I'm just back from the contactless test lab. They check phones, cards and readers for NFC and RFID conformance, and still place the reference antenna by hand. They want an enclosed benchtop robot that does the positioning. With the other labs on our list I expect 30 a year.

**What it must do**
- Position the antenna relative to the device over at least 300 mm across, 280 mm front to back and 280 mm vertically, at 40 mm/s across and 15 mm/s otherwise.
- Place it within 0.5 mm, and repeat within 0.15 mm, from 15 to 30 °C. Storage is -10 to 50 °C.
- Take devices up to 580 x 580 x 280 mm and 10 kg, and sense the surface under the antenna.
- Keep metal parts 150 mm from the coil's centre while measuring. Leads and the antenna's own connector are excepted.

**What it must fit**
- Six antennas, changed by hand and never the wrong way round. The standard board is ISO/IEC 10373-6, 172 x 54 mm, SMA. The heaviest weighs 0.5 kg with holder and lead.
- Their 8.6 kg test set, 450 x 340 mm, stands on top and stays there while devices are loaded.
- Bench space: 1,250 mm wide, 900 mm deep, 950 mm high when closed, not counting the test set. At most 90 kg, since people carry it in.
- A 24 V DC adapter, 80 W.

**Safety**
- Opening it halts motion without losing position.
- A stop button at the front cuts drive power and survives a 300 N thump. Nothing may sink when power goes.
- The device stays visible from the front and both sides.

**Money**
Works cost should stay under 10,000 euros each. We are a small plastics fabrication shop with two fitters, and tooling for the whole product is capped at 3,000 euros.

# The design

**What the antenna's field forbids**

The 150 mm rule decides most materials. At its lowest the coil is 168 mm above the bench, only 32 mm above the frame, so frame and deck are phenolic laminate. It is stiff and takes threads. Screws near the antenna are plastic. Motors, rails and lead screws go into side bays behind inner walls.

**Moving the antenna, not the device**

A table that moves a 580 mm device through 280 mm needs 860 mm of clear depth. That leaves 40 mm of the allowed 900 for walls and drives. So the antenna moves.

A vertical ram under the roof is the next idea. Its metal guide must stay 150 mm above the raised antenna, at 165 + 280 + 150 = 595 mm. With a guide 100 mm high, a ram that reaches down to 165 mm is 530 mm long, and its raised top stands at 975 mm. The limit is 950.

I choose a gantry with a tower in each side bay and a beam that rises between them. The head runs along the beam. Travel is 350 mm across and 320 mm on the other two axes.

**Keeping an 824 mm wide gantry square**

The gantry runs on two rails 824 mm apart, with carriages 88 mm apart on each. Gantry, beam and head weigh about 15 kg, so at a friction of 0.2 they drag 29 N. Driven on one side only, the far rail's 14.5 N yaws the gantry and loads each near carriage with 14.5 x 824 / 88 = 136 N. That adds 54 N of friction, 83 N in all, and the motor stalls at 79.

So a cross shaft drives a belt on each side. It passes under the platform and is a 32 mm laminate rod, with stainless ends only from 330 mm outward. The motor gives 1.26 N m / 15.9 mm = 79 N peak and about 55 N at speed. Carriages on the right rail float 0.5 mm each way, so the rails need not be perfectly parallel. Each belt clamp slides 5 mm, one tooth, to set the gantry square.

**A beam that cannot fall**

Beam and head weigh about 5.3 kg, or 52 N. On a belt they would drop as soon as the stop button cuts the supply. Two Tr16x4 screws hold them instead: the lead angle is 5 degrees, and at 25% efficiency the friction angle is about 15. One motor turns both through a linking belt, so the sides cannot lose step separately. It gives 2π x 1.26 x 0.25 / 0.004, or about 490 N, at stall and about 230 N at speed. A stall on one 6000 bearing reaches about a quarter of its static rating, which I take as its axial limit.

**Glass-fibre rods and a balanced head**

The beam's axis passes 133 mm from the coil, so aluminium is out. Two 16 mm glass-fibre rods, 75 mm apart, carry an acetal carriage on polymer bushes. The head weighs about 2.2 kg and drags 4 N; its motor gives 24 N at speed and sits on the left end block.

The PVC cable trough grows about ten times as much as the rods. Screwed tight at both ends it would bow the beam. Its right end therefore slides 3.5 mm each way under shoulder screws; a 30 K change needs about 1.5 mm.

A laser sensor hangs 177 mm above the coil and looks through its centre. With a range of 280 mm it sees 103 mm below the coil. Brackets locate on dowels of 4 and 6 mm, so they fit one way only, and two jaws with thumb screws hold them.

**Counting steps instead of measuring**

Encoders on three axes would eat into the cost aim. The belt axes move 100 mm a turn, so I use 0.9 degree motors with full steps of 0.25 mm. Under 29 N of drag against 79 N, the Y motor lags about a quarter of a step, 0.06 mm. A 1.8 degree motor would double that. Every point is approached from the same side, so the lag repeats.

**Opening it under a standing test set**

If the whole top opened, the test set would have to come off. The hinge line therefore runs across the roof, 277 mm behind the front, and the lid takes the roof's front part and the front wall with it. Open at 95 degrees, it clears the test set's handles by about 19 mm. A friction stay on the right latches it open.

**Thirty a year from sheet**

A moulded hood would exceed the tooling cap many times over. Instead:
- ABS shells, rear skirt and lid are laser-cut and bent hot, so each bend keeps one radius.
- The front skirt leans back 37 degrees and its corners tighten from 150 to 78 mm, which no bend can follow. It gets the one vacuum-forming tool, two skirts to a pull.
- Frame, floor, ledge and ribs are routed, with 4.5 mm inside corners in the frame.
- Acetal blocks and laminate tower plates are milled.

The base is a halved and bonded frame of two cross beams and four stringers, about 9 kg. A 40 mm laminate slab would weigh about 43 kg.

Motors, rails, screws, rods, belts, hinges and stay are bought.

**Leads, and two ways to stop**

Three energy chains follow the axes, with bend radii of 48, 38 and 28 mm. The coaxial lead lies on the side away from the motor leads. The door switch interrupts the drivers' step inputs, so the motors stay energised and keep position. The stop button drops two relays in series with the drivers' supply.

**Building and reaching it**

Frame, cross shaft and Y motor come first, then electronics, ledge and rails. Beam and tower feet are joined on the bench. There each screw stands on an anvil through the sole's bore while its top bearing is pressed on; otherwise the press force would pass through the lower bearing's balls. This group goes onto the carriages, then come Z rods, caps, uprights and top tie. The hood goes on last, with six screws. Taking off the rear skirt reaches the Y motor, and the electronics tray slides out at the left.

**Against the brief**

- Travel: met, 350 x 320 x 320 mm against 300 x 280 x 280.
- Speed: to be tested; 44 and 19 mm/s are planned, with force in hand.
- Accuracy and repeatability: to be tested from 15 to 30 °C. The rods sag under the head by 0.2 to 0.7 mm, depending on how firmly their sockets hold them, and calibration must map this out. The bushes' 0.08 mm of play can swing the coil by up to 0.27 mm in the carriage alone, where 0.15 is allowed, so it must be cut or loaded one way.
- Device: met for size, with 648 mm clear front to back and 664 mm across, between the lid's stiffened edges. Devices over about 400 mm deep foul the platform's handle, so they stand on the deck, on packing, not yet in the model, over two pins 10 mm high. Under 10 kg the deck bears about 1 MPa of roughly 100, so the load is met too.
- Surface sensing: met at one point only. Above a device the sensor is also the only guard on the way down, so a taller edge beside its spot can be hit. At up to 540 N, the drive's 490 plus the weight of beam and head, that can crush a phone's battery and start a fire. Protection from this is missed: each slide must be able to lift off its lead nut against a light spring and trip a switch that halts the Z drive. The device then still bears the spring and up to 52 N of weight. The spring's force, the nut's travel and guide, and the switches with their leads are to be worked out, and the touch tested with spring and weight.
- Metal: met; the nearest part is a switch nut about 165 mm away.
- Antenna changes: met for the one-way fit. The standard board needs a 20 mm sight hole and four screw holes, and the lab must be asked whether it may be drilled. The other five need their own brackets, still to be drawn. The thumb screws' hold on the heaviest, 0.5 kg, is to be worked out.
- Test set on top: met for room. Roof stress is about 1 MPa; its sag, creep included, is to be tested.
- Size: met, 1,102 mm over the coaxial socket, 779 deep, 832 high, within 1,250 x 900 x 950.
- Mass: met by estimate, about 75 of 90 kg.
- Power: to be tested. With 3 A for the drives the branches would add up to 83 W. The drives' share is therefore 2.7 A, which makes 76 W and leaves 4 W for relay coils and converter loss. A current limiter would cost steps, so the controller runs Z only while X and Y stand; the draw is to be measured.
- Opening, stop and power loss: the layout provides for all three; door circuit, stop circuit and thump are to be tested. The controller must also read the door switch, or it counts steps that the motors never take; no such reading is shown yet.
- View: met. From the front the device shows through the lid. With the gantry forward, its towers cover 113 of the 196 mm of each side's front window, so each hood shell has a second one of that size behind it, where the inner wall is open for the beam. It then begins 49 mm behind the towers, and wherever the gantry stands, one of the two is at least half clear.
- Storage: met for the trough. Over 30 K the ABS floor and ledge outgrow the laminate frame by up to 0.8 mm at their outer screws, whose countersinks allow none, so these need slots and flat-seated heads. The rest is to be tested.
- Cost and tooling: not costed. Parts, the fitters' hours and the forming tool must be priced before release. Step counting, bent sheet and a single forming tool serve them.

One more weak spot: the stay pulls on one side and twists the lid. Its brake lets go over the last 5 mm, so that the lid seats by its own weight. A hard push against the open stop is to be tested.

The lift-off and the other changes called for above aren't yet in the model that follows, and must be made before its release.

design.py (build123d, millimetres) builds the pieces and their assembly, and ends with product, the parts list, where each made piece names the folder of its shop programs. Its other words: bodies: what moves as one, the first standing still; joins: how the copies of a body hold; joints: a tree, each at 0 in the pose drawn; holds_by: the pair that keeps a setting, or hand, or load; stops: copies that meet at the end of a range; loops: pins that close a linkage; couples: gears, screws, belts and cables; cables: drawn only; order: each copy with the way it comes from, and how far; show: about six seconds of the product at work; carries: the load of its use; yearly: how many are made in a year; spec: the ratings, loads, sizes and flows of such a product; drives: what moves each axis; tools: tool points with their payload; unit: two parts of one bought reducer or screw. Part 1 of 4:

FILE: design.py
"""The front is -x and the right side -y. The robot's Y axis runs along x, its X axis along y."""
import functools
import math

from build123d import *


UP, DOWN, FRONT, REAR, LEFT, RIGHT = (0, 0, 1), (0, 0, -1), (-1, 0, 0), (1, 0, 0), (0, 1, 0), (0, -1, 0)
SIDES = (1, -1)  # left, right

# ---------------------------------------------------------------- fasteners and tools
PITCH = {2.5: 0.45, 3: 0.5, 4: 0.7, 5: 0.8, 6: 1.0, 8: 1.0, 10: 1.5}  # M8 is fine, for the sensors and the jack
CLEAR = {2.5: 2.9, 3: 3.4, 4: 4.5, 5: 5.5, 6: 6.6, 10: 11}
CAP_HEAD = {3: 5.5, 4: 7, 5: 8.5}
COUNTERBORE = {3: 6.5, 4: 8.2, 5: 10.2}
SINK = 2.24  # head of ISO 10642, in diameters
LEAD_IN = 0.5
ROUTER_R = 4.5  # inside corners of routed plates
GAP = 0.5  # between plates that lie side by side
BOND = 0.05  # play of a pin that is glued in
M4_WASHER, M8_WASHER = 0.8, 1.6

# ---------------------------------------------------------------- base
HALF_WIDTH = 550
FLOOR_Z, FLOOR_T, FLOOR_BEVEL, FLOOR_UNDERCUT = 32, 12, 2, 6
FRAME_Z = FLOOR_Z + FLOOR_T
FLOOR_FRONT, FLOOR_REAR, FLOOR_SEAM = -425, 354, 217
FLOOR_FRONT_R, FLOOR_REAR_R = 168, 100
DECK_Z, DECK_T = 146, 10
LEDGE_T, LEDGE_X, LEDGE_R, LEDGE_BEVEL = 18, 352, 86, 10
LEDGE_Z = DECK_Z - LEDGE_T
WELL_FRONT, WELL_REAR, WELL_Y, WELL_R = -255, 322, 440, 10  # the ledge's opening
SKIRT_T, SKIRT_Y, SKIRT_END = 4, 536, 232
SKIRT_FOOT, SKIRT_LEAN, SKIRT_DRAFT = -415, 37, 3  # the front leans back
SKIRT_FOOT_R, SKIRT_TOP_R = 150, 78
SKIRT_REAR, SKIRT_REAR_R = 339, 80
SKIRT_RIB_Y, SKIRT_RIB_REAR, SKIRT_SCREW_X = (40, 190), -296, -312
PANEL_T, PANEL_Y = 4, 534  # side panels: inner face
PANEL_SCREW_Z = (52, 104)
STOP_Z, STOP_HOLE = 87, 22.3  # IEC 60947-5-1 mounting hole
LAMP_Z, LAMP_HOLE, LAMP_FIRST, LAMP_PITCH = 95, 12.2, -222, 35
LAMP_Y = [LAMP_FIRST - k * LAMP_PITCH for k in range(4)]
BEZEL_W, BEZEL_H, BEZEL_T = 142, 36, 1
JACK_X, USB_X, BNC_X, SOCKET_Z = -174, -140, -15, 104
BNC_D = 12.7  # 1/2-28 UNEF
AIR_X, AIR_SLOTS, AIR_PITCH, AIR_W, AIR_H = 100, 21, 9, 4, 50  # vents beside the drivers

# The frame: two cross beams and four stringers, halved and bonded together
FRAME_T, BEAM_X, STRINGER_Y, HALVING_PLAY = 20, 222, 155, 0.2
STRINGER_FRONT, STRINGER_NOSE, STRINGER_REAR = -391, 22, SKIRT_REAR - SKIRT_T
FRAME_MID = 90
FOOT_X, FOOT_D, FOOT_STUD = (-358, 305), 40, 35
FLOOR_SCREW_X = (-260, -170, 170, 246)
DECK_SCREW_X = (-84, 116, 276)
BED_DOWEL_X, BED_DOWEL_D, BED_DOWEL_L = (-190, 187), 6, 20
LEDGE_SCREW_X, LEDGE_SCREW_Y = -305, 455
WIRE_WAY_X, WIRE_WAY_Y, WIRE_WAY_Z = -282, 482, 90
WINDOW_X, WINDOW_L, WINDOW_H, WINDOW_Z = (-65, 75), 120, 48, 85

PLATFORM_X, PLATFORM_W, PLATFORM_T, PLATFORM_BEVEL = 90, 430, 18, 5
PLATFORM_PIN_Y, PLATFORM_PIN_D, PLATFORM_PIN_L, PLATFORM_HOLE, PLATFORM_SLOT, PLATFORM_SEAT = 180, 8, 20, 8.1, 8.8, 12
TRACK_W, TRACK_MOUTH, RAMP_X, RAMP_DEPTH = 9.2, 40, (15, 155), (7, 10.5)  # the pins' tracks under the platform
HANDLE_X, HANDLE_SPAN, HANDLE_D, HANDLE_REACH, HANDLE_FOOT = -110, 128, 22, 48, 20

# ---------------------------------------------------------------- hood and lid
HOOD_X, HOOD_Y, HOOD_R, SHELL_T = 330, 526, 62, 5
ROOF_Z, ROOF_T, ROOF_EDGE = 818, 10, 8
SHELL_TOP = ROOF_Z - ROOF_EDGE
WALL_Y, WALL_T = 346, 10  # inner walls: the chamber's side
SEAM_Y, SEAM = 350.5, 1.5  # the seam round the lid
SIDE_WINDOW_X, SIDE_WINDOW_Z, WINDOW_R = (-232, -36), (189, 476), 10
REAR_WINDOW_Y, REAR_WINDOW_Z = 292, (156, 765)
PANE_T, PANE_LAP, PANE_PLAY = 3, 10, 0.3
SIDE_SCREW_X, SIDE_SCREW_Z = (-135, 102), 154
FRONT_SCREW_Y, FRONT_SCREW_Z = 405, 172
CLEAT_L, CLEAT_W, CLEAT_SCREW, CLEAT_BEVEL = 44, 15, 14, 2
SWEEP_X, SWEEP_Z, DOORWAY_X = (-170, 275), (240, 790), 75  # the inner walls' opening for the beam
LID_T, LID_FOOT_Z, GLASS_FOOT_Z = 4, 148, 162  # the fingers go under the glazing
GLASS_Y, GLASS_REAR, GLASS_R, LID_CORNER = 250, -104, 8, 1
RIB_T, RIB_DEPTH, RIB_KNEE, LID_RAIL_X = 20, 22, 100, (-113, -57)
RIB_FOOT_Z, STRAP_T = 520, 3  # below the ribs, the chamber is clear for a device of 645 x 645 x 320
CHEEK_Y, CHEEK_T = (339, -335), 10  # the right one lies further in, since the stay draws the lid that way
HINGE_X, HINGE_RISE, HINGE_Y = -53, 7.5, (-267, 0, 267)
HINGE_W, HINGE_L, HINGE_T, KNUCKLE_D = 55, 45, 6.5, 13
HINGE_HOLE_X, HINGE_HOLE_Y = 17.5, 14
LID_SWING = 95
STAY_Y, STAY_FOOT, STAY_HEAD = -331, (-280, 520), (-170, 778)  # the friction stay's plane, and x and z of its eyes
STAY_EYE, STAY_LUG, STAY_PAD, STUD_D, STUD_L, STUD_HOLE = 10, 30, 40, 10, 30, 10.1
STAY_FREE = 5  # its brake lets go so far before the lid is shut, which then seats square by its own weight
DOOR_Y, DOOR_X, DOOR_HOLE_X = 318, -305, -284  # door sensor

# ---------------------------------------------------------------- axes
X_TRAVEL, Y_TRAVEL, Z_TRAVEL = 350, 320, 320
X_LEFT, Y_FRONT, Z_LOW = 225, -73, 295  # where the working volume begins: head's y, beam's x, beam's z
HEAD_Y, GANTRY_X, BEAM_Z = 261, 170, 555  # where the axes stand
OVERRUN, TRIP = 5, 3.5  # a buffer lies so far outside the volume, and its switch trips so far before it
X_PARK = 263  # the head homes and parks to the left of the volume
Z_OVERRUN = 2  # downward the distance sensor is the limit, and hard buffers stop the antenna short of the platform
X_STOPS = (X_PARK, X_LEFT - X_TRAVEL - OVERRUN)
Y_STOPS = (Y_FRONT - OVERRUN, Y_FRONT + Y_TRAVEL + OVERRUN)
Z_STOPS = (Z_LOW - Z_OVERRUN, Z_LOW + Z_TRAVEL + OVERRUN)

# Drives, all: T5 belts on 20 teeth, NEMA 23 motors, Tr16x4 screws
TEETH, BELT_PITCH, PULLEY_D, PULLEY_RIM, HUB_D, HUB_L = 20, 5, 31, 36, 24, 7
BELT_T, BELT_W, X_BELT_W, BELT_SQUEEZE = 1, 10, 16, 0.2
BELT_R = PULLEY_D / 2
TOOTH_W, TOOTH_H, BELT_RELIEF = 2.6, 1.2, 3  # a groove for a T5 tooth, and the depth of a free way for the teeth
MOTOR_W, MOTOR_HOLES, MOTOR_PILOT, MOTOR_SHAFT, MOTOR_FLANGE = 57, 47.14, 38.1, 6.35, 5
FLAT = 0.5  # on shafts, for set screws
SCREW_D, SCREW_LEAD, JOURNAL = 16, 4, 10
BEARING_D, BEARING_W, BEARING_SHOULDER = 26, 8, 22  # 6000
PRESS = 0.06  # interference in plastics
ROD_D, BUSH_D, BUSH_L = 16, 18, 25
BEAD_D, BEAD_W, GROOVE_D, GROOVE_W = 19, 2.8, 19.2, 3  # a bush's bead snaps into a groove of its bore
SENSOR_D, SENSOR_L, SENSOR_GAP = 8, 30, 1.5
PAD_T = 3
SPACER_D, SPACER_L, SPACER_BORE, SPACER_BEVEL = 14, 18, 5.2, 2
TENSION = 8  # how far an idler slides

# Y axis
TOWER_Y = 412  # rails, screws and Z rods
RAIL_X, RAIL_L, RAIL_W, RAIL_H, RAIL_PITCH, RAIL_END = -145, 464, 15, 10, 40, 32  # miniature guide, size 15
RAIL_HOLE_X = list(range(RAIL_X + RAIL_END, RAIL_X + RAIL_L, RAIL_PITCH))
RAIL_PIN_X, RAIL_PIN_D, RAIL_PIN_L = (-93, 267), 4, 12  # each rail lies against two pins
SLIDER_X, SLIDER_L, SLIDER_W, SLIDER_H, SLIDER_HOLES, SLIDER_FLOAT = 44, 42, 32, 16, (20, 25), 0.5
BRACKET_T, BRACKET_W, BRACKET_REACH, BRACKET_H = 3, 66, 37, 61
BRACKET_HOLE_X, BRACKET_HOLE_Z = 26, (25, 51)
SHAFT_X, SHAFT_Z = BEAM_X + FRAME_T / 2 + BRACKET_REACH, FRAME_MID
SHAFT_D, SHAFT_Y = 32, 360
STUB_D, STUB_Y, STUB_PIN_Y, STUB_PIN_D, STUB_PIN_L = 12, (330, 435), 345, 4, 30
Y_BELT_Y, Y_IDLER_X, Y_MOTOR_Y = 376, -166, 464
HOUSING_D, HOUSING_FLANGE, HOUSING_T, HOUSING_PCD = 38, 60, 4, 49
SHAFT_BEARING_Y = 386  # close beside the pulley
COUPLING_Y, COUPLING_D, COUPLING_L, COUPLING_HUB = 427, 25, 25, 8.5
FLUE_Y, FLUE_SLOTS, FLUE_PITCH, FLUE_W, FLUE_L = 478, 5, 13, 8, 60  # vents under and over the Y motor
HANGER_X, HANGER_L, HANGER_W, HANGER_SCREW, HANGER_SLIDE = -30, 40, 30, 14, BELT_PITCH  # it slides one tooth under its sole, to set the gantry square
GRIP_T, GRIP_SCREW, GRIP_SCREW_SUNK = 8, 9, 4.5
HANGER_Z = SHAFT_Z + BELT_R

# Gantry, measured from each screw's axis
SOLE_Z, SOLE_T, SOLE_FLOOR = DECK_Z + SLIDER_H, 30, 12
CAP_Z, CAP_T = 682, 20
TOWER_FRONT, TOWER_REAR, TOWER_IN, TOWER_OUT = -66, 60, -52.5, 87.5
PLATE_T, UPRIGHT_REAR, WEB_IN = 10, 46, 37.5
UPRIGHT_SCREW_X, UPRIGHT_SCREW_IN, WEB_SCREW_Y = (-44, 37), 10, (49, 74)
SPINE_Z = (212, 372, 492, 652)  # screws between web and upright
TIE_Z, TIE_H = 752, 32
Z_ROD_X, SOLE_SOCKET, CAP_SOCKET = 42, 20, 14
BUFFER_Y, BUFFER_D, BUFFER_H, BUFFER_POST, BUFFER_STUD = -33, 20, 8, 20, 10
COVER_D, COVER_T, COVER_PCD = 44, 5, 35
Z_MOTOR_Y, Z_MOTOR_SUNK, Z_MOTOR_SLIDE = 50, 14, 4
Z_PULLEY_Z = (717.5, 739.5)  # motor belt, linking belt
TENSIONER_AT, TENSIONER_SLIDE, TENSIONER_W, TENSIONER_SCREW_X = (-12, 38), 20, 20, (26, 38)  # on the right cap
HOME_X, HOME_WIRE = -24, (-42, 61)
WEB_X = TOWER_FRONT - PLATE_T

# Beam
X_ROD_Z, X_ROD_L = 37.5, 800
SLIDE_W, SLIDE_T, SLIDE_BOSS, BOSS_W, SLIDE_SHELF = 114, 30, 46.5, 38, (28, -6)
SLIDE_BOTTOM = SOLE_Z + SOLE_T + BUFFER_POST + BUFFER_H - Z_STOPS[0]
SLIDE_TOP = CAP_Z - PAD_T - Z_STOPS[1]
NUT_D, NUT_L, NUT_FLANGE, NUT_SCREW = 22, 25, 6, 16
BELT_WINDOW = (38, 20)
X_PULLEY_Y = TOWER_Y + SLIDE_T / 2 + BRACKET_REACH
TROUGH_X, TROUGH_W, TROUGH_H, TROUGH_T, TROUGH_Z, TROUGH_Y = -57, 50, 25, 2.5, 4, 396
TROUGH_SCREW_X, TROUGH_SCREW_Y = (-40, -51), 382
TROUGH_FLOAT = 3.5  # PVC grows ten times as much as the rods, so the trough's right end slides this far each way
TROUGH_ENDS = (TROUGH_FLOAT - TROUGH_Y, TROUGH_Y)
SHOULDER_D, SHOULDER_L, SHOULDER_THREAD = 5, 3, 8  # the screws at that end seat on their shoulders, and leave it free
DOG_W, DOG_L, DOG_Z, DOG_PAD_Z, DOG_SENSOR_Z = 14, 16, (10, 44), 17, 35
POST_W, POST_T, POST_TOP = 28, 20, 80  # the Z chain ends on this post

# Head, measured from the middle of the beam
BOX_X, BOX_W, BOX_H, BOX_R, BOX_PLATE, BOX_BEVEL = (-150, 65), 160, 190, 14, 20, 1.5
BOX_IN = BOX_H / 2 - BOX_PLATE
CASE_T, CASE_INSET, CASE_SUNK, CASE_SEAM = 3, 2, 3, 0.4
BOX_POCKET, BOX_POCKET_X = 16, (-22, -42)  # the plates are hollow ahead of the rods, to balance the head
CARRIAGE_L, CARRIAGE_T, CARRIAGE_SCREW_Y = 140, 30, 25
STRIKER_L, STRIKER_FRONT, STRIKER_SCREWS, STRIKER_LOW, ARM_T = 60, -28, (36, 32), -24, 10
ANTENNA_X, ANTENNA_Y, ANTENNA_Z, ANTENNA_T = 40, -50, -127, 1.6  # the coil's centre; ISO/IEC 10373-6 board, 172 x 54
LASER_H, LASER_SCREW, SIGHT_D = 25, 17, 20  # the distance sensor looks down through the coil's centre
COAX_Y, CABLE_AT, CABLE_HOLE = 66, (-11, 67), 11
HOLDER_Y, HOLDER_W, FLANGE_X, FLANGE_Y, HOLDER_FLANGE = 8, 40, (-40, 60), 36, 6
DOWELS, DOWEL_L, DOWEL_SUNK = {4: (50, -24), 6: (-30, 24)}, 16, 11  # two sizes, so that a bracket goes on one way only
JAW_X, JAW_Y, JAW_L, JAW_W, JAW_T, JAW_HEEL, JAW_SUNK, JAW_SLIDE = -6, 44, 28, 24, 8, 6, 3, 9

# Energy chains, all: width, height, side wall, bend radius, length
CHAINS = {"Y": (37, 15, 3.5, 48, 340), "Z": (27, 15, 3.5, 38, 300), "X": (14, 10, 2, 28, 300)}
END_L, END_T, END_SCREW = 36, 2, (16, 25)  # their end brackets
Y_CHAIN_X, LOOM_Y = -49, 483  # the Y chain's fixed end; it rolls in a lane of the ledge
LANE_X, LANE_W, LANE_DEPTH, LOOM_SLOT_X = (-256, 125), 40, 8, (35, 115)
Z_CHAIN_Z, LOOM_X = 537, TROUGH_X - TROUGH_W / 2 - POST_W / 2  # the Z chain's fixed end; it stands in front of the left tower
X_CHAIN_Y, ARM_X = 102, -50  # the X chain's fixed end; it rolls in the trough
CHAIN_PLATE_L, CHAIN_PLATE_W, CHAIN_PLATE_T, CHAIN_PLATE_SCREW = 60, 38, 12, 10
LOOM_HOLE_Y, LOOM_HOLE = 478.5, 14  # the Z motor's and Z switch's leads enter the tower here
LEADS = {"X motor": (5, "black rubber"), "Z motor": (5, "black rubber"), "Z home": (3, "grey plastic"), "X left": (3, "grey plastic"), "X right": (3, "grey plastic"),
         "laser": (3, "black rubber"), "coax": (2.5, "#b9805a plastic")}  # chain-grade: diameter, finish
IN_CHAIN = {  # the leads lie side by side, the coaxial one away from the motors'
    "Y": {"X motor": -12, "Z motor": -6.5, "Z home": -2, "X left": 1.5, "X right": 5, "laser": 8.5, "coax": 12.5},
    "Z": {"X motor": -7, "X right": -2.5, "laser": 1, "coax": 4.5, "X left": 8},
    "X": {"laser": -1.8, "coax": 1.8},
}

# Electronics in the left bay of the base
TRAY_Y, TRAY_L, TRAY_W, TRAY_T, TRAY_SCREW = 480, 404, 100, 2, (194, 42)
BOARD_Z, BOARD_T = FRAME_Z + 8, 1.6
BOARD_X, BOARD_Y, BOARD_L, BOARD_W = -100, 484, 170, 86
BOARD_HOLES = [(x * (BOARD_L / 2 - 4.5), y * (BOARD_W / 2 - 4.5)) for x in (-1, 0, 1) for y in SIDES]
DRIVER_X, DRIVER_W, DRIVER_L = (25, 88, 151), 50, 75
DRIVER_HOLES = [(x * (DRIVER_W / 2 - 3.5), y * (DRIVER_L / 2 - 3.5)) for x in SIDES for y in SIDES]

SET_X, SET_Y, SET_W, SET_H, SET_FEET = (15, 310), 24, 438, 133, 22
VENT_X, VENT_COLUMNS, VENT_ROWS, VENT_PITCH, FAN_X = 48, 44, 19, 5.2, 124


# ---------------------------------------------------------------- features, for use inside a BuildPart
def at(point, out=UP, along=None):
    """A place on a face whose outward normal is out."""
    return Plane(point, x_dir=along, z_dir=out).location


def block(x, y, z, mode=Mode.ADD):
    with Locations((sum(x) / 2, sum(y) / 2, sum(z) / 2)):
        Box(abs(x[1] - x[0]), abs(y[1] - y[0]), abs(z[1] - z[0]), mode=mode)


def disc(d, z0, z1, mode=Mode.ADD, centre=(0, 0)):
    with Locations((*centre, (z0 + z1) / 2)):
        Cylinder(d / 2, abs(z1 - z0), mode=mode)


def window(x, y, r, mode=Mode.ADD):
    """A rounded rectangle between limits, in a sketch."""
    with Locations((sum(x) / 2, sum(y) / 2)):
        RectangleRounded(abs(x[1] - x[0]), abs(y[1] - y[0]), r, mode=mode)


def both(v):
    return -v, v


def ring_of(pcd, count, first=0):
    return [(pcd / 2 * math.cos(a := math.radians(first + 360 * k / count)), pcd / 2 * math.sin(a)) for k in range(count)]


def square_of(a, b=None):
    return [(i * a / 2, j * (b or a) / 2) for i in SIDES for j in SIDES]


SUNK = (Align.CENTER, Align.CENTER, Align.MAX)
STANDING = (Align.CENTER, Align.CENTER, Align.MIN)


def drill(points, out, d, depth):
    with Locations(*[at(p, out) for p in points]):
        Cylinder(d / 2, depth, align=SUNK, mode=Mode.SUBTRACT)


def cone(points, out, d, top):
    with Locations(*[at(p, out) for p in points]):
        Cone(d / 2, top / 2, (top - d) / 2, align=SUNK, mode=Mode.SUBTRACT)


def seat(points, out, d, depth):
    """A reamed or bored hole with its lead-in."""
    drill(points, out, d, depth)
    cone(points, out, d, d + 2 * LEAD_IN)


def tap(points, out, d, depth):
    """A blind thread; its core hole runs three pitches further."""
    drill(points, out, d, depth)
    drill(points, out, round(d - PITCH[d], 2), depth + 3 * PITCH[d])


def countersink(points, out, d, depth):
    drill(points, out, CLEAR[d], depth)
    cone(points, out, CLEAR[d], SINK * d)


def counterbore(points, out, d, depth, sunk):
    drill(points, out, CLEAR[d], depth)
    drill(points, out, COUNTERBORE[d], sunk)


def bush_seat(points, out, depth):
    """A reamed bore with the groove for its bush's bead."""
    seat(points, out, BUSH_D, depth)
    drill([Vector(p) - Vector(out) * (LEAD_IN + (BUSH_L - GROOVE_W) / 2) for p in points], out, GROOVE_D, GROOVE_W)


def tooth_grooves(plane, length, belt):
    """Takes the teeth of a belt's two ends, which meet in the middle of a clamp of that length."""
    with BuildSketch(plane) as grooves, GridLocations(BELT_PITCH, 0, length // BELT_PITCH, 1):
        SlotOverall(belt + 3, TOOTH_W, rotation=90)
    extrude(grooves.sketch, amount=-TOOTH_H, mode=Mode.SUBTRACT)


def round_inside(sketch, r):
    """Gives every sharp inside corner of a routed outline the cutter's radius."""
    face = sketch.face()
    turns = [Vector(math.cos(k * math.pi / 6 + 0.1), math.sin(k * math.pi / 6 + 0.1)) for k in range(12)]
    fillet([v for v in sketch.vertices() if sum(face.is_inside(Vector(v) + 0.2 * t) for t in turns) > 7], r)


# ---------------------------------------------------------------- where the chains are held
LANE_Z = DECK_Z - LANE_DEPTH
CHAIN_SPAN = {axis: 2 * radius for axis, (*_, radius, _) in CHAINS.items()}
Y_PLATE_Z, Z_PLATE_Y, ARM_Z = LANE_Z + CHAIN_SPAN["Y"], TROUGH_Y + CHAIN_SPAN["Z"] + CHAINS["Z"][1], TROUGH_Z + TROUGH_T + CHAIN_SPAN["X"]
CHAIN_ENDS = {  # the mouths of the fixed and of the moving bracket, each on its own link
    "Y": (at((Y_CHAIN_X, LOOM_Y, LANE_Z), UP, REAR), at((WEB_X - CHAIN_PLATE_L, LOOM_Y, Y_PLATE_Z), UP, REAR)),
    "Z": (at((LOOM_X, Z_PLATE_Y, Z_CHAIN_Z), RIGHT, DOWN), at((LOOM_X, TROUGH_Y, POST_TOP), LEFT, DOWN)),
    "X": (at((ARM_X, X_CHAIN_Y, TROUGH_Z + TROUGH_T), UP, RIGHT), at((ARM_X, END_L, ARM_Z), UP, RIGHT)),
}
CHAIN_PLATES = [at((WEB_X, LOOM_Y, Y_PLATE_Z), UP, FRONT), at((WEB_X, Z_PLATE_Y, Z_CHAIN_Z - CHAIN_PLATE_W / 2), RIGHT, FRONT)]


def end_screws(place):
    return [(place * Pos(x, 0, 0)).position for x in END_SCREW]


# ---------------------------------------------------------------- base
STRINGERS = [s * y for y in (TOWER_Y, STRINGER_Y) for s in SIDES]
FLOOR_SCREWS = [(x, y) for x in FLOOR_SCREW_X for y in STRINGERS]
FEET = [(x, y) for x in FOOT_X for y in STRINGERS]
TRAY_SCREWS = [(x, TRAY_Y + y) for x, y in square_of(2 * TRAY_SCREW[0], 2 * TRAY_SCREW[1])]
LEAN, DRAFT = math.radians(SKIRT_LEAN), math.radians(SKIRT_DRAFT)
SKIRT_NORMAL = (-math.cos(LEAN), 0, math.sin(LEAN))


def on_skirt(y, z, proud=0):
    """A point on the base's leaning front."""
    return Vector(SKIRT_FOOT + (z - FRAME_Z) * math.tan(LEAN), y, z) + Vector(SKIRT_NORMAL) * proud


def skirt_plan(z, inset, end):
    """The front skirt's outline at height z; its corners tighten toward the top."""
    rise = z - FRAME_Z
    front = SKIRT_FOOT + rise * math.tan(LEAN) + inset / math.cos(LEAN)
    side = SKIRT_Y - rise * math.tan(DRAFT) - inset
    r = SKIRT_FOOT_R + (SKIRT_TOP_R - SKIRT_FOOT_R) * rise / (LEDGE_Z - FRAME_Z) - 1.4 * inset
    with BuildSketch() as plan:
        with Locations(((front + end) / 2, 0)):
            Rectangle(end - front, 2 * side)
        fillet(plan.vertices().group_by(Axis.X)[0], r)
    return plan.face()


def skirt_body(z0, z1, inset, end):
    with BuildPart() as body:
        loft([Pos(0, 0, z) * skirt_plan(z, inset, end) for z in (z0, z1)], ruled=True)
    return body.part


def floor_plate(x0, x1):
    """One of the floor's three plates, between x0 and x1."""
    with BuildPart() as plate:
        with BuildSketch() as plan:
            with Locations(((FLOOR_FRONT + FLOOR_REAR) / 2, 0)):
                Rectangle(FLOOR_REAR - FLOOR_FRONT, 2 * HALF_WIDTH)
            fillet(plan.vertices().group_by(Axis.X)[0], FLOOR_FRONT_R)
            fillet(plan.vertices().group_by(Axis.X)[-1], FLOOR_REAR_R)
        extrude(amount=FLOOR_T)
        chamfer(plate.edges().group_by(Axis.Z)[-1], FLOOR_BEVEL)
        chamfer(plate.edges().group_by(Axis.Z)[0], FLOOR_UNDERCUT)
        block((x0, x1), both(HALF_WIDTH + 1), (-1, FLOOR_T + 1), Mode.INTERSECT)
        countersink([(x, y, 0) for x, y in FLOOR_SCREWS if x0 < x < x1], DOWN, 5, FLOOR_T)
    return plate.part


def make_front_floor():
    with BuildPart() as plate:
        add(floor_plate(FLOOR_FRONT - 1, -FLOOR_SEAM - GAP))
        drill([(x, y, FLOOR_T) for x, y in FEET if x < 0], UP, CLEAR[10], FLOOR_T)
    return plate.part


def make_middle_floor():
    with BuildPart() as plate:
        add(floor_plate(-FLOOR_SEAM + GAP, FLOOR_SEAM - GAP))
        drill([(x, y, FLOOR_T) for x, y in TRAY_SCREWS], UP, 4, FLOOR_T)
    return plate.part


def flue(thickness):  # air rises through the floor, past the Y motor, and through the ledge into the hood
    with BuildSketch() as slots, Locations((SHAFT_X, FLUE_Y)), GridLocations(0, FLUE_PITCH, 1, FLUE_SLOTS):
        SlotOverall(FLUE_L, FLUE_W)
    extrude(slots.sketch, amount=thickness, mode=Mode.SUBTRACT)


def make_rear_floor():
    with BuildPart() as plate:
        add(floor_plate(FLOOR_SEAM + GAP, FLOOR_REAR + 1))
        drill([(x, y, FLOOR_T) for x, y in FEET if x > 0], UP, CLEAR[10], FLOOR_T)
        flue(FLOOR_T)
    return plate.part


Y_BRACKET_SCREWS = [(Y_MOTOR_Y - BRACKET_T + h, SHAFT_Z + s * BRACKET_HOLE_X) for h in BRACKET_HOLE_Z for s in SIDES]


def make_cross_beam():
    top, step, end = DECK_Z - DECK_T, WELL_Y - 5, PANEL_Y
    with BuildPart() as beam:
        with BuildSketch(Plane.YZ) as side:
            Polygon((-end, FRAME_Z), (end, FRAME_Z), (end, LEDGE_Z), (step, LEDGE_Z), (step, top), (-step, top), (-step, LEDGE_Z), (-end, LEDGE_Z), align=None)
            with Locations(*[(y, top) for y in STRINGERS]):  # halving slots
                Rectangle(FRAME_T + HALVING_PLAY, 2 * (top - FRAME_MID + 5), mode=Mode.SUBTRACT)
            with Locations(*[(s * Y_BELT_Y, top) for s in SIDES]):  # ways for the Y belts
                Rectangle(HANGER_W + 4, 2 * (top - SHAFT_Z + BELT_R + 6), mode=Mode.SUBTRACT)
            round_inside(side, ROUTER_R)
            with Locations((0, FRAME_MID)):
                SlotOverall(230, WINDOW_H, mode=Mode.SUBTRACT)
            with Locations(*[(s * 265, FRAME_MID) for s in SIDES]):
                SlotOverall(150, WINDOW_H, mode=Mode.SUBTRACT)
        extrude(amount=FRAME_T / 2, both=True)
        drill([(FRAME_T / 2, s * WIRE_WAY_Y, WIRE_WAY_Z) for s in SIDES], REAR, 20, FRAME_T)
        drill([(FRAME_T / 2, y, z) for y, z in Y_BRACKET_SCREWS], REAR, 4, FRAME_T)
        tap([(0, s * LEDGE_SCREW_Y, LEDGE_Z) for s in SIDES], UP, 5, 14)
        for s in SIDES:
            tap([(0, s * end, z) for z in PANEL_SCREW_Z], (0, s, 0), 4, 14)
    return beam.part


HOUSING_SCREWS = ring_of(HOUSING_PCD, 3)


def make_stringer():
    top, nose = DECK_Z - DECK_T, FRAME_Z + STRINGER_NOSE
    brow = STRINGER_FRONT + (LEDGE_Z - nose) * math.tan(LEAN)
    with BuildPart() as beam:
        with BuildSketch(Plane.XZ) as side:
            Polygon((STRINGER_FRONT, FRAME_Z), (STRINGER_REAR, FRAME_Z), (STRINGER_REAR, LEDGE_Z), (WELL_REAR - 5, LEDGE_Z), (WELL_REAR - 5, top),
                    (WELL_FRONT + 5, top), (WELL_FRONT + 5, LEDGE_Z), (brow, LEDGE_Z), (STRINGER_FRONT, nose), align=None)
            with Locations(*[(s * BEAM_X, FRAME_Z) for s in SIDES]):  # halving slots
                Rectangle(FRAME_T + HALVING_PLAY, 2 * (FRAME_MID - FRAME_Z + 5), mode=Mode.SUBTRACT)
            round_inside(side, ROUTER_R)
            with Locations(*[(x, WINDOW_Z) for x in WINDOW_X]):
                SlotOverall(WINDOW_L, WINDOW_H, mode=Mode.SUBTRACT)
            with Locations((Y_IDLER_X, SHAFT_Z)):  # the idler's axle slides here to tension the belt
                SlotCenterToCenter(TENSION, CLEAR[5], mode=Mode.SUBTRACT)
        extrude(amount=FRAME_T / 2, both=True)
        drill([(WIRE_WAY_X, FRAME_T / 2, WIRE_WAY_Z)], LEFT, 24, FRAME_T)
        drill([(SHAFT_X, FRAME_T / 2, SHAFT_Z)], LEFT, HOUSING_D, FRAME_T)
        for s in SIDES:
            cone([(SHAFT_X, s * FRAME_T / 2, SHAFT_Z)], (0, s, 0), HOUSING_D, HOUSING_D + 2 * LEAD_IN)
        drill([(SHAFT_X + u, FRAME_T / 2, SHAFT_Z + v) for u, v in HOUSING_SCREWS], LEFT, 4, FRAME_T)
        tap([(x, 0, FRAME_Z) for x in FLOOR_SCREW_X], DOWN, 5, 15)
        tap([(x, 0, FRAME_Z) for x in FOOT_X], DOWN, 10, FOOT_STUD - FLOOR_T + 3)
        tap([(STRINGER_REAR, 0, FRAME_MID)], REAR, 4, 14)
        tap([(x, 0, top) for x in DECK_SCREW_X], UP, 5, 17)
        seat([(x, 0, top) for x in BED_DOWEL_X], UP, BED_DOWEL_D + BOND, BED_DOWEL_L - DECK_T + 1)
        tap([(LEDGE_SCREW_X, 0, LEDGE_Z)], UP, 5, 14)
    return beam.part


def make_front_skirt():  # with its ribs unscrewed it slides out forward, and brings the controls with it
    low = FRAME_Z + GAP / 2
    with BuildPart() as skirt:
        add(skirt_body(low, LEDGE_Z - GAP / 2, 0, -SKIRT_END - GAP))
        add(skirt_body(low - 1, LEDGE_Z + 1, SKIRT_T, 0), mode=Mode.SUBTRACT)
        drill([on_skirt(0, STOP_Z, 1)], SKIRT_NORMAL, STOP_HOLE, SKIRT_T + 2)
        drill([on_skirt(y, LAMP_Z, 1) for y in LAMP_Y], SKIRT_NORMAL, LAMP_HOLE, SKIRT_T + 2)
    return skirt.part


SKIRT_RIBS = [s * y for y in SKIRT_RIB_Y for s in SIDES]


def make_skirt_rib():  # stands between floor and ledge, and takes a blow on the stop button
    foot, brow = (on_skirt(0, z).X + SKIRT_T / math.cos(LEAN) for z in (FRAME_Z, LEDGE_Z))
    with BuildPart() as rib:
        with BuildSketch(Plane.XZ) as side:
            Polygon((foot, FRAME_Z), (SKIRT_RIB_REAR, FRAME_Z), (SKIRT_RIB_REAR, LEDGE_Z), (brow, LEDGE_Z), align=None)
            fillet(side.vertices().group_by(Axis.X)[-1], ROUTER_R)
        extrude(amount=RIB_T / 2, both=True)
        tap([(SKIRT_SCREW_X, 0, LEDGE_Z)], UP, 5, 14)
    return rib.part


def make_rear_skirt():  # comes off for the Y motor
    with BuildPart() as skirt:
        with BuildSketch(Plane.XY.offset(FRAME_Z + GAP)):
            window(both(SKIRT_REAR), both(SKIRT_Y), SKIRT_REAR_R)
            window(both(SKIRT_REAR - SKIRT_T), both(SKIRT_Y - SKIRT_T), SKIRT_REAR_R - SKIRT_T, Mode.SUBTRACT)
        extrude(amount=LEDGE_Z - FRAME_Z - 2 * GAP)
        block((-HALF_WIDTH, SKIRT_END + GAP), both(HALF_WIDTH), (0, DECK_Z), Mode.SUBTRACT)
        drill([(SKIRT_REAR, y, FRAME_MID) for y in STRINGERS], REAR, CLEAR[4], SKIRT_T)
    return skirt.part


PANEL_SCREWS = [(s * BEAM_X, z) for s in SIDES for z in PANEL_SCREW_Z]


def make_side_panel():
    with BuildPart() as panel:
        with BuildSketch():
            window(both(SKIRT_END - GAP), (FRAME_Z + GAP, LEDGE_Z - GAP), 1.5)
            with Locations(*PANEL_SCREWS):
                Circle(CLEAR[4] / 2, mode=Mode.SUBTRACT)
        extrude(amount=PANEL_T)
    return panel.part


USB_SCREWS = [(USB_X + s * 13, SOCKET_Z) for s in SIDES]


def make_socket_panel():
    with BuildPart() as panel:
        add(make_side_panel())
        with BuildSketch():
            with Locations((JACK_X, SOCKET_Z)):
                Circle(4.2)
            with Locations((BNC_X, SOCKET_Z)):
                Circle(BNC_D / 2 + 0.2)
            with Locations((AIR_X, FRAME_MID - 4)), GridLocations(AIR_PITCH, 0, AIR_SLOTS, 1):
                SlotOverall(AIR_H, AIR_W, rotation=90)
            with Locations((USB_X, SOCKET_Z)):  # USB type B
                RectangleRounded(13, 12, 1)
            with Locations(*USB_SCREWS):
                Circle(CLEAR[3] / 2)
        extrude(amount=PANEL_T, mode=Mode.SUBTRACT)
    return panel.part


def make_control_panel():
    with BuildPart() as panel:
        with BuildSketch():
            RectangleRounded(BEZEL_W, BEZEL_H, 3)
            with GridLocations(LAMP_PITCH, 0, len(LAMP_Y), 1):
                Circle(LAMP_HOLE / 2, mode=Mode.SUBTRACT)
        extrude(amount=BEZEL_T)
    return panel.part


LEDGE_SCREWS = [(x, s * y) for s in SIDES for x, y in ((-BEAM_X, LEDGE_SCREW_Y), (BEAM_X, LEDGE_SCREW_Y), (LEDGE_SCREW_X, TOWER_Y))]
SIDE_CLEATS = [at((x, s * (HOOD_Y - SHELL_T), DECK_Z), UP, (s, 0, 0)) for s in SIDES for x in SIDE_SCREW_X]
FRONT_CLEATS = [at((SHELL_T - HOOD_X, s * FRONT_SCREW_Y, DECK_Z), UP, LEFT) for s in SIDES]
CLEAT_HOLES = [(s * CLEAT_SCREW, -CLEAT_W / 2) for s in SIDES]
SKIRT_SCREWS = [(SKIRT_SCREW_X, y) for y in SKIRT_RIBS]
DOOR_SCREWS = [(DOOR_X, DOOR_Y + s * 12) for s in SIDES]


def make_ledge():
    with BuildPart() as ledge:
        with BuildSketch():
            window(both(LEDGE_X), both(HALF_WIDTH), LEDGE_R)
        extrude(amount=LEDGE_T)
        chamfer(ledge.edges().group_by(Axis.Z)[-1], LEDGE_BEVEL)
        with BuildSketch():
            window((WELL_FRONT, WELL_REAR), both(WELL_Y), WELL_R)
            window(LOOM_SLOT_X, (LOOM_Y - LANE_W / 2 + 3, LOOM_Y + LANE_W / 2 - 3), 8)  # the gantry's cables come up here
        extrude(amount=LEDGE_T, mode=Mode.SUBTRACT)
        with BuildSketch(Plane.XY.offset(LEDGE_T)):
            window(LANE_X, (LOOM_Y - LANE_W / 2, LOOM_Y + LANE_W / 2), 8)
        extrude(amount=-LANE_DEPTH, mode=Mode.SUBTRACT)
        flue(LEDGE_T)
        drill([(p.X, p.Y, LEDGE_T) for p in end_screws(CHAIN_ENDS["Y"][0])], UP, 3, LEDGE_T)
        countersink([(x, y, LEDGE_T) for x, y in LEDGE_SCREWS + SKIRT_SCREWS], UP, 5, LEDGE_T)
        cleats = [(place * Pos(*hole)).position for place in SIDE_CLEATS + FRONT_CLEATS for hole in CLEAT_HOLES]
        tap([(p.X, p.Y, LEDGE_T) for p in cleats], UP, 4, 12)
        tap([(x, y, LEDGE_T) for x, y in DOOR_SCREWS], UP, 3, 10)
        drill([(DOOR_HOLE_X, DOOR_Y, LEDGE_T)], UP, 9, LEDGE_T)
    return ledge.part


DECK_SCREWS = [(x, s * STRINGER_Y) for s in SIDES for x in DECK_SCREW_X]
PLATFORM_PINS = [(PLATFORM_X, s * PLATFORM_PIN_Y) for s in SIDES]


def make_deck():
    with BuildPart() as deck:
        block((WELL_FRONT + GAP, WELL_REAR - GAP), both(WALL_Y - GAP), (0, DECK_T))
        countersink([(x, y, DECK_T) for x, y in DECK_SCREWS], UP, 5, DECK_T)
        seat([(x, y, DECK_T) for x, y in PLATFORM_PINS], UP, PLATFORM_PIN_D + BOND, DECK_T)
    return deck.part


BED_SLOT = (Y_STOPS[0] + HANGER_X - HANGER_L / 2 - PAD_T, Y_STOPS[1] + HANGER_X + HANGER_L / 2 + PAD_T)
RAIL_PIN_Y = TOWER_Y + (RAIL_W + RAIL_PIN_D) / 2
Y_SENSOR_X = (Y_STOPS[0] + TOWER_FRONT + TRIP, Y_STOPS[1] + TOWER_REAR - TRIP)


@functools.cache
def rail_bed():
    with BuildPart() as bed:
        with BuildSketch():
            window((WELL_FRONT + GAP, WELL_REAR - GAP), both(WELL_Y - GAP), WELL_R - GAP)
            window(BED_SLOT, (Y_BELT_Y - HANGER_W / 2 - 1.5, Y_BELT_Y + HANGER_W / 2 + 1.5), ROUTER_R, Mode.SUBTRACT)
        extrude(amount=DECK_T)
        block(both(HALF_WIDTH), (WALL_Y + GAP, HALF_WIDTH), (0, DECK_T), Mode.INTERSECT)
        countersink([(x, TOWER_Y, DECK_T) for x in DECK_SCREW_X], UP, 5, DECK_T)
        drill([(x, TOWER_Y, DECK_T) for x in RAIL_HOLE_X], UP, 3, DECK_T)
        seat([(x, TOWER_Y, DECK_T) for x in BED_DOWEL_X], UP, BED_DOWEL_D + BOND, DECK_T)
        seat([(x, RAIL_PIN_Y, DECK_T) for x in RAIL_PIN_X], UP, RAIL_PIN_D + BOND, DECK_T)
    return bed.part


def make_left_rail_bed():
    with BuildPart() as bed:
        add(rail_bed())
        drill([(x, Y_BELT_Y, DECK_T) for x in Y_SENSOR_X], UP, SENSOR_D, DECK_T)
    return bed.part


def make_right_rail_bed():
    with BuildPart() as bed:
        add(mirror(rail_bed(), Plane.XZ, mode=Mode.PRIVATE))
    return bed.part


HANDLE_SCREWS = [(HANDLE_X, s * HANDLE_SPAN / 2) for s in SIDES]


def make_platform():
    """Pushed in, it finds its pins with two flared tracks, rides up their ramps, and drops into a hole and a slot."""
    rear, half, (land, mouth) = PLATFORM_W / 2, TRACK_W / 2, RAMP_DEPTH
    with BuildPart() as plate:
        with BuildSketch():
            RectangleRounded(PLATFORM_W, PLATFORM_W, 12)
        extrude(amount=PLATFORM_T)
        chamfer(plate.edges().group_by(Axis.Z)[-1], PLATFORM_BEVEL)
        for y in both(PLATFORM_PIN_Y):
            with BuildSketch(), Locations((0, y)):
                Polygon((RAMP_X[1], -half), (rear, -TRACK_MOUTH / 2), (rear, TRACK_MOUTH / 2), (RAMP_X[1], half), align=None)
            extrude(amount=mouth, mode=Mode.SUBTRACT)
            with BuildSketch(Plane.XZ.offset(-y)):
                Polygon((0, 0), (RAMP_X[1], 0), (RAMP_X[1], mouth), (RAMP_X[0], land), (0, land), align=None)
            extrude(amount=half, both=True, mode=Mode.SUBTRACT)
            disc(TRACK_W, 0, land, Mode.SUBTRACT, (0, y))
        seat([(0, PLATFORM_PIN_Y, land)], DOWN, PLATFORM_HOLE, PLATFORM_SEAT - land)
        with BuildSketch(), Locations((0, -PLATFORM_PIN_Y)):
            SlotOverall(PLATFORM_SLOT, PLATFORM_HOLE, rotation=90)
        extrude(amount=PLATFORM_SEAT, mode=Mode.SUBTRACT)
        cone([(0, -PLATFORM_PIN_Y, land)], DOWN, PLATFORM_HOLE / 2, PLATFORM_HOLE + 2 * LEAD_IN)
        countersink([(x - PLATFORM_X, y, 0) for x, y in HANDLE_SCREWS], DOWN, 6, PLATFORM_T)
    return plate.part

def cleat(height, screw_z):
    """Holds the hood to the ledge; its face y = 0 lies against the hood."""
    with BuildPart() as piece:
        block(both(CLEAT_L / 2), (-CLEAT_W, 0), (0, height))
        chamfer(piece.edges().group_by(Axis.Z)[-1].sort_by(Axis.Y)[-1], CLEAT_BEVEL)
        counterbore([(x, y, height) for x, y in CLEAT_HOLES], UP, 4, height, height - 9)
        drill([(0, 0, screw_z - DECK_Z)], LEFT, 4, CLEAT_W)
    return piece.part


def make_side_cleat():
    return cleat(14, SIDE_SCREW_Z)


def make_front_cleat():
    return cleat(33, FRONT_SCREW_Z)


STANDOFFS = [(BOARD_X + x, BOARD_Y + y) for x, y in BOARD_HOLES] + [(dx + x, BOARD_Y + y) for dx in DRIVER_X for x, y in DRIVER_HOLES]


def make_tray():
    with BuildPart() as tray:
        with BuildSketch():
            RectangleRounded(TRAY_L, TRAY_W, 4)
            with Locations(*[(x, y - TRAY_Y) for x, y in TRAY_SCREWS]):
                Circle(CLEAR[4] / 2, mode=Mode.SUBTRACT)
            with Locations(*[(s * TRAY_SCREW[0], -TRAY_SCREW[1]) for s in SIDES]):  # it slides out from under the inner screws
                Rectangle(CLEAR[4], TRAY_W, align=(Align.CENTER, Align.MAX), mode=Mode.SUBTRACT)
            with Locations(*[(x, y - TRAY_Y) for x, y in STANDOFFS]):  # for self-clinching standoffs
                Circle(2.1, mode=Mode.SUBTRACT)
        extrude(amount=TRAY_T)
    return tray.part


def make_controller():
    with BuildPart() as board:
        with BuildSketch():
            Rectangle(BOARD_L, BOARD_W)
            with Locations(*BOARD_HOLES):
                Circle(1.6, mode=Mode.SUBTRACT)
        extrude(amount=BOARD_T)
    return board.part


# ---------------------------------------------------------------- hood; its shells have their origin on the deck
def make_left_shell():
    with BuildPart() as shell:
        with BuildSketch():
            window(both(HOOD_X), both(HOOD_Y), HOOD_R)
            window(both(HOOD_X - SHELL_T), both(HOOD_Y - SHELL_T), HOOD_R - SHELL_T, Mode.SUBTRACT)
        extrude(amount=SHELL_TOP - DECK_Z)
        block(both(HALF_WIDTH), (SEAM_Y + SEAM / 2, HALF_WIDTH), (0, ROOF_Z), Mode.INTERSECT)
        with BuildSketch(Plane.XZ.offset(-HOOD_Y)):
            for s in SIDES:  # the rear one stays clear while the gantry stands forward
                window([s * x for x in SIDE_WINDOW_X], [z - DECK_Z for z in SIDE_WINDOW_Z], WINDOW_R)
        extrude(amount=SHELL_T, mode=Mode.SUBTRACT)
        drill([(x, HOOD_Y, SIDE_SCREW_Z - DECK_Z) for x in SIDE_SCREW_X], LEFT, CLEAR[4], SHELL_T)
        drill([(-HOOD_X, FRONT_SCREW_Y, FRONT_SCREW_Z - DECK_Z)], FRONT, CLEAR[4], SHELL_T)
    return shell.part


def make_right_shell():
    with BuildPart() as shell:
        add(mirror(make_left_shell(), Plane.XZ, mode=Mode.PRIVATE))
    return shell.part


def hinge_screws(side):
    """side: 1 in the roof, -1 in the lid."""
    return [(HINGE_X + side * HINGE_HOLE_X, y + s * HINGE_HOLE_Y) for y in HINGE_Y for s in SIDES]


def make_roof():
    with BuildPart() as roof:
        with BuildSketch():
            window(both(HOOD_X), both(HOOD_Y), HOOD_R)
        extrude(amount=ROOF_T)
        fillet(roof.edges().group_by(Axis.Z)[-1], ROOF_EDGE)
        with BuildSketch():  # rebate for the shells
            window(both(HOOD_X + 1), both(HOOD_Y + 1), HOOD_R)
            window(both(HOOD_X - SHELL_T - 0.1), both(HOOD_Y - SHELL_T - 0.1), HOOD_R - SHELL_T - 0.1, Mode.SUBTRACT)
        extrude(amount=ROOF_T - ROOF_EDGE, mode=Mode.SUBTRACT)
        with BuildSketch():  # the lid's opening; its corners are round
            window((-HALF_WIDTH, HINGE_X + SEAM / 2), both(SEAM_Y + SEAM / 2), 2.2)
        extrude(amount=ROOF_T, mode=Mode.SUBTRACT)
        drill([(x, y, ROOF_T) for x, y in hinge_screws(1)], UP, CLEAR[5], ROOF_T)
    return roof.part


def make_roof_rail():
    with BuildPart() as rail:
        block((HINGE_X + 1, HINGE_X + 41), both(WALL_Y - GAP), (0, RIB_T))
        drill([(x, y, RIB_T) for x, y in hinge_screws(1)], UP, 5, RIB_T)
    return rail.part


def make_inner_wall():
    x, top = HOOD_X - SHELL_T, ROOF_Z - ROOF_T
    with BuildPart() as wall:
        with BuildSketch(Plane.XZ) as side:
            Polygon((-x, DECK_Z), (x, DECK_Z), (x, top), (-x, top), align=None)
            window(SIDE_WINDOW_X, SIDE_WINDOW_Z, WINDOW_R, Mode.SUBTRACT)
            window(SWEEP_X, SWEEP_Z, WINDOW_R, Mode.SUBTRACT)
            window((DOORWAY_X, SWEEP_X[1]), (0, SWEEP_Z[1]), WINDOW_R, Mode.SUBTRACT)
        extrude(amount=WALL_T / 2, both=True)
    return wall.part


def make_stay_wall():  # the right inner wall
    with BuildPart() as wall:
        add(make_inner_wall())
        drill([(STAY_FOOT[0], WALL_T / 2, STAY_FOOT[1])], LEFT, STUD_HOLE, WALL_T)
    return wall.part


def make_rear_panel():
    with BuildPart() as panel:
        with BuildSketch():
            Polygon(*[(s * (SEAM_Y + SEAM / 2 - GAP), z) for s, z in ((-1, DECK_Z), (1, DECK_Z), (1, SHELL_TOP), (-1, SHELL_TOP))], align=None)
            window(both(REAR_WINDOW_Y), REAR_WINDOW_Z, WINDOW_R, Mode.SUBTRACT)
        extrude(amount=SHELL_T)
        with BuildSketch():  # the pane lies flush in this rebate
            window(both(REAR_WINDOW_Y + PANE_LAP + PANE_PLAY), (0, REAR_WINDOW_Z[1] + PANE_LAP + PANE_PLAY), WINDOW_R)
        extrude(amount=PANE_T, mode=Mode.SUBTRACT)
    return panel.part


def pane(x, z):
    with BuildPart() as glass:
        with BuildSketch():
            window((x[0] - PANE_LAP, x[1] + PANE_LAP), (max(z[0] - PANE_LAP, DECK_Z + 1), z[1] + PANE_LAP), WINDOW_R)
        extrude(amount=PANE_T)
    return glass.part


def make_side_pane():
    return pane(SIDE_WINDOW_X, SIDE_WINDOW_Z)


def make_rear_pane():
    return pane(both(REAR_WINDOW_Y), REAR_WINDOW_Z)


# ---------------------------------------------------------------- lid
def lid_sheet(half_width, rear, corner, foot):
    """A sheet bent over the hood's front edge, down to the height foot."""
    with BuildPart() as sheet:
        with BuildSketch(Plane.XZ):
            window(both(HOOD_X), (0, ROOF_Z), ROOF_EDGE)
            window(both(HOOD_X - LID_T), (-LID_T, ROOF_Z - LID_T), ROOF_EDGE - LID_T, Mode.SUBTRACT)
        extrude(amount=half_width, both=True)
        with BuildSketch(Plane.XY.offset(foot)):
            window((-HALF_WIDTH, rear), both(half_width), corner)
        extrude(amount=ROOF_Z, mode=Mode.INTERSECT)
    return sheet.part


def make_lid_skin():
    with BuildPart() as skin:
        add(lid_sheet(SEAM_Y - SEAM / 2, HINGE_X - SEAM / 2, LID_CORNER, LID_FOOT_Z))
        with BuildSketch():
            window((-HALF_WIDTH, GLASS_REAR), both(GLASS_Y), GLASS_R)
        extrude(amount=ROOF_Z, mode=Mode.SUBTRACT)
        drill([(x, y, ROOF_Z) for x, y in hinge_screws(-1)], UP, CLEAR[5], LID_T)
    return skin.part


def make_lid_glazing():
    return lid_sheet(GLASS_Y - GAP, GLASS_REAR - GAP, GLASS_R - GAP, GLASS_FOOT_Z)


def lid_frame(foot_z, foot, knee, thickness):
    """An angle under the lid's skin. Its front leg is foot deep at the height foot_z, and knee deep at the top."""
    x, z = LID_T - HOOD_X, ROOF_Z - LID_T
    with BuildPart() as rib:
        with BuildSketch(Plane.XZ) as side:
            Polygon((x, foot_z), (x + foot, foot_z), (x + knee, z - RIB_DEPTH), (LID_RAIL_X[0], z - RIB_DEPTH), (LID_RAIL_X[0], z), (x, z), align=None)
            fillet(side.vertices().sort_by_distance((x + knee, z - RIB_DEPTH))[0], 20)
            fillet(side.vertices().group_by(Axis.X)[0].sort_by(Axis.Y)[-1], ROOF_EDGE - LID_T + 0.5)
        extrude(amount=thickness / 2, both=True)
    return rib.part


def make_lid_rib():
    return lid_frame(RIB_FOOT_Z, STRAP_T, RIB_KNEE, RIB_T)


def make_lid_cheek():  # stiffens the lid's edge, outside the largest device
    return lid_frame(GLASS_FOOT_Z, RIB_DEPTH, RIB_DEPTH, CHEEK_T)


def make_lid_strap():  # joins glazing and skin below a rib
    with BuildPart() as strap:
        block(both(RIB_T / 2), (GLASS_FOOT_Z, RIB_FOOT_Z), (0, STRAP_T))
    return strap.part


def make_stay_rib():
    x, z = STAY_HEAD
    with BuildPart() as rib:
        add(make_lid_rib())
        with BuildSketch(Plane.XZ):
            window((x - STAY_LUG / 2, x + STAY_LUG / 2), (z - STAY_LUG / 2, ROOF_Z - LID_T), STAY_LUG / 2 - 1)
        extrude(amount=RIB_T / 2, both=True)
        fillet([edge for edge in rib.edges().filter_by(Axis.Y) if abs(edge.center().X - x) < STAY_LUG and abs(edge.center().Z - ROOF_Z + LID_T + RIB_DEPTH) < 0.01], 7)
        drill([(x, -RIB_T / 2, z)], RIGHT, STUD_HOLE, RIB_T)
    return rib.part


def make_stay_pad():
    thickness = WALL_Y + STAY_Y - STAY_EYE / 2
    with BuildPart() as pad:
        disc(STAY_PAD, 0, thickness)
        drill([(0, 0, thickness)], UP, STUD_HOLE, thickness)
    return pad.part


def make_lid_rail():
    with BuildPart() as rail:
        block(LID_RAIL_X, both(CHEEK_Y[0] + CHEEK_T / 2), (0, RIB_T))
        drill([(x, y, RIB_T) for x, y in hinge_screws(-1)], UP, 5, RIB_T)
    return rail.part


# ---------------------------------------------------------------- Y drive
Y_HUB_Y = Y_BELT_Y - BELT_W / 2 - 2.5 - HUB_L / 2
COUPLING_SCREW_Y = (COUPLING_Y + 4, COUPLING_Y + COUPLING_L - 4)
STUB_L, STUB_SOCKET = STUB_Y[1] - STUB_Y[0], SHAFT_Y - STUB_Y[0] + 1
STUB_SHOULDER, STUB_SEAT_L = SHAFT_BEARING_Y - STUB_Y[0], BEARING_W + 2
SPIGOT_D, SPIGOT_L, FLAT_L = HOUSING_D - 0.15, TOWER_Y + FRAME_T / 2 - SHAFT_BEARING_Y, 8
BEARING_SEAT_D, COUPLING_SEAT_D, HOUSING_SEAT_L = JOURNAL + 0.008, JOURNAL - 0.02, BEARING_W + GAP  # the seat is k6
STUB_FLATS = [(Y_HUB_Y - STUB_Y[0], STUB_D), (COUPLING_SCREW_Y[0] - STUB_Y[0], JOURNAL)]


def make_cross_shaft():  # laminate rod, since it passes under the platform
    with BuildPart() as shaft:
        disc(SHAFT_D, *both(SHAFT_Y))
        chamfer(shaft.edges().filter_by(GeomType.CIRCLE), LEAD_IN)
        for s in SIDES:
            seat([(0, 0, s * SHAFT_Y)], (0, 0, s), STUB_D + BOND, STUB_SOCKET)
            drill([(SHAFT_D / 2, 0, s * STUB_PIN_Y)], REAR, STUB_PIN_D + BOND, SHAFT_D)
    return shaft.part


def make_shaft_end():  # bonded and pinned into the cross shaft; it carries pulley, bearing and coupling
    with BuildPart() as stub:
        disc(STUB_D, 0, STUB_SHOULDER)
        disc(BEARING_SEAT_D, 0, STUB_SHOULDER + STUB_SEAT_L)
        disc(COUPLING_SEAT_D, 0, STUB_L)
        ends = stub.edges().filter_by(GeomType.CIRCLE).group_by(Axis.Z)
        chamfer(ends[0] + ends[-1], LEAD_IN)
        for z, d in STUB_FLATS:
            block((d / 2 - FLAT, d), both(d), (z - FLAT_L / 2, z + FLAT_L / 2), Mode.SUBTRACT)
        drill([(STUB_D / 2, 0, STUB_PIN_Y - STUB_Y[0])], REAR, STUB_PIN_D + BOND, STUB_D)
    return stub.part


def make_bearing_housing():
    with BuildPart() as housing:
        disc(HOUSING_FLANGE, 0, HOUSING_T)
        disc(SPIGOT_D, -SPIGOT_L, 0)
        chamfer(housing.edges().group_by(Axis.Z)[0], LEAD_IN)
        drill([(0, 0, HOUSING_T)], UP, BEARING_SHOULDER, HOUSING_T + SPIGOT_L)
        seat([(0, 0, -SPIGOT_L)], DOWN, BEARING_D - PRESS, HOUSING_SEAT_L)
        drill([(x, y, HOUSING_T) for x, y in HOUSING_SCREWS], UP, CLEAR[4], HOUSING_T)
    return housing.part


def angle_bracket(drop, reach):
    """An angle whose upright leg is screwed to a slide or beam, with a window for the belt. drop lowers the shelf."""
    with BuildPart() as bracket:
        with BuildSketch(Plane.YZ):
            window((-BRACKET_REACH, 100), (-drop, 100), 2 * BRACKET_T)
            window((BRACKET_T - BRACKET_REACH, 110), (BRACKET_T - drop, 110), BRACKET_T, Mode.SUBTRACT)
        extrude(amount=BRACKET_W / 2, both=True)
        block(both(BRACKET_W), (-BRACKET_REACH, reach), (-drop, BRACKET_H), Mode.INTERSECT)
        with BuildSketch(Plane.XZ.offset(BRACKET_REACH)):
            with Locations((0, BRACKET_HOLE_Z[0])):
                RectangleRounded(*BELT_WINDOW, BRACKET_T)
            with Locations(*[(s * BRACKET_HOLE_X, z) for s in SIDES for z in BRACKET_HOLE_Z]):
                Circle(CLEAR[4] / 2)
        extrude(amount=-BRACKET_T, mode=Mode.SUBTRACT)
    return bracket.part


MOTOR_SHELF, IDLER_SHELF, PILOT_HOLE = 29.5, 16, MOTOR_PILOT + 0.2
IDLER_DROP = X_BELT_W / 2 + 3 + SPACER_L + BRACKET_T - BRACKET_HOLE_Z[0]


def make_motor_bracket():  # NEMA 23 face
    with BuildPart() as bracket:
        add(angle_bracket(0, MOTOR_SHELF))
        drill([(0, 0, BRACKET_T)], UP, PILOT_HOLE, BRACKET_T)
        drill([(x, y, BRACKET_T) for x, y in square_of(MOTOR_HOLES)], UP, CLEAR[4], BRACKET_T)
    return bracket.part


def make_idler_bracket():
    with BuildPart() as bracket:
        add(angle_bracket(IDLER_DROP, IDLER_SHELF))
        with BuildSketch(Plane.XY.offset(-IDLER_DROP)):  # the axle slides here to tension the belt
            SlotCenterToCenter(TENSION, CLEAR[5], rotation=90)
        extrude(amount=BRACKET_T, mode=Mode.SUBTRACT)
    return bracket.part


def make_idler_spacer():
    with BuildPart() as spacer:
        disc(SPACER_D, 0, SPACER_L)
        chamfer(spacer.edges().group_by(Axis.Z)[-1], SPACER_BEVEL)
        drill([(0, 0, SPACER_L)], UP, SPACER_BORE, SPACER_L)
    return spacer.part


HANGER_H = SOLE_Z - HANGER_Z
GRIP_SCREWS = [(0, s * GRIP_SCREW) for s in SIDES]


def make_belt_hanger():
    with BuildPart() as hanger:
        block(both(HANGER_L / 2), both(HANGER_W / 2), (0, HANGER_H))
        block(both(HANGER_L), both(BELT_W / 2 + GAP), (0, BELT_T - BELT_SQUEEZE), Mode.SUBTRACT)
        counterbore([(x, y, HANGER_H) for x, y in GRIP_SCREWS], UP, 4, HANGER_H, GRIP_SCREW_SUNK)
        tap([(s * HANGER_SCREW, 0, HANGER_H) for s in SIDES], UP, 4, 15)
    return hanger.part


def make_belt_grip():  # squeezes both ends of a Y belt against its hanger
    with BuildPart() as grip:
        block(both(HANGER_L / 2), both(HANGER_W / 2), (-GRIP_T, 0))
        tooth_grooves(Plane.XY, HANGER_L, BELT_W)
        drill([(x, y, 0) for x, y in GRIP_SCREWS], UP, 4, GRIP_T)
    return grip.part
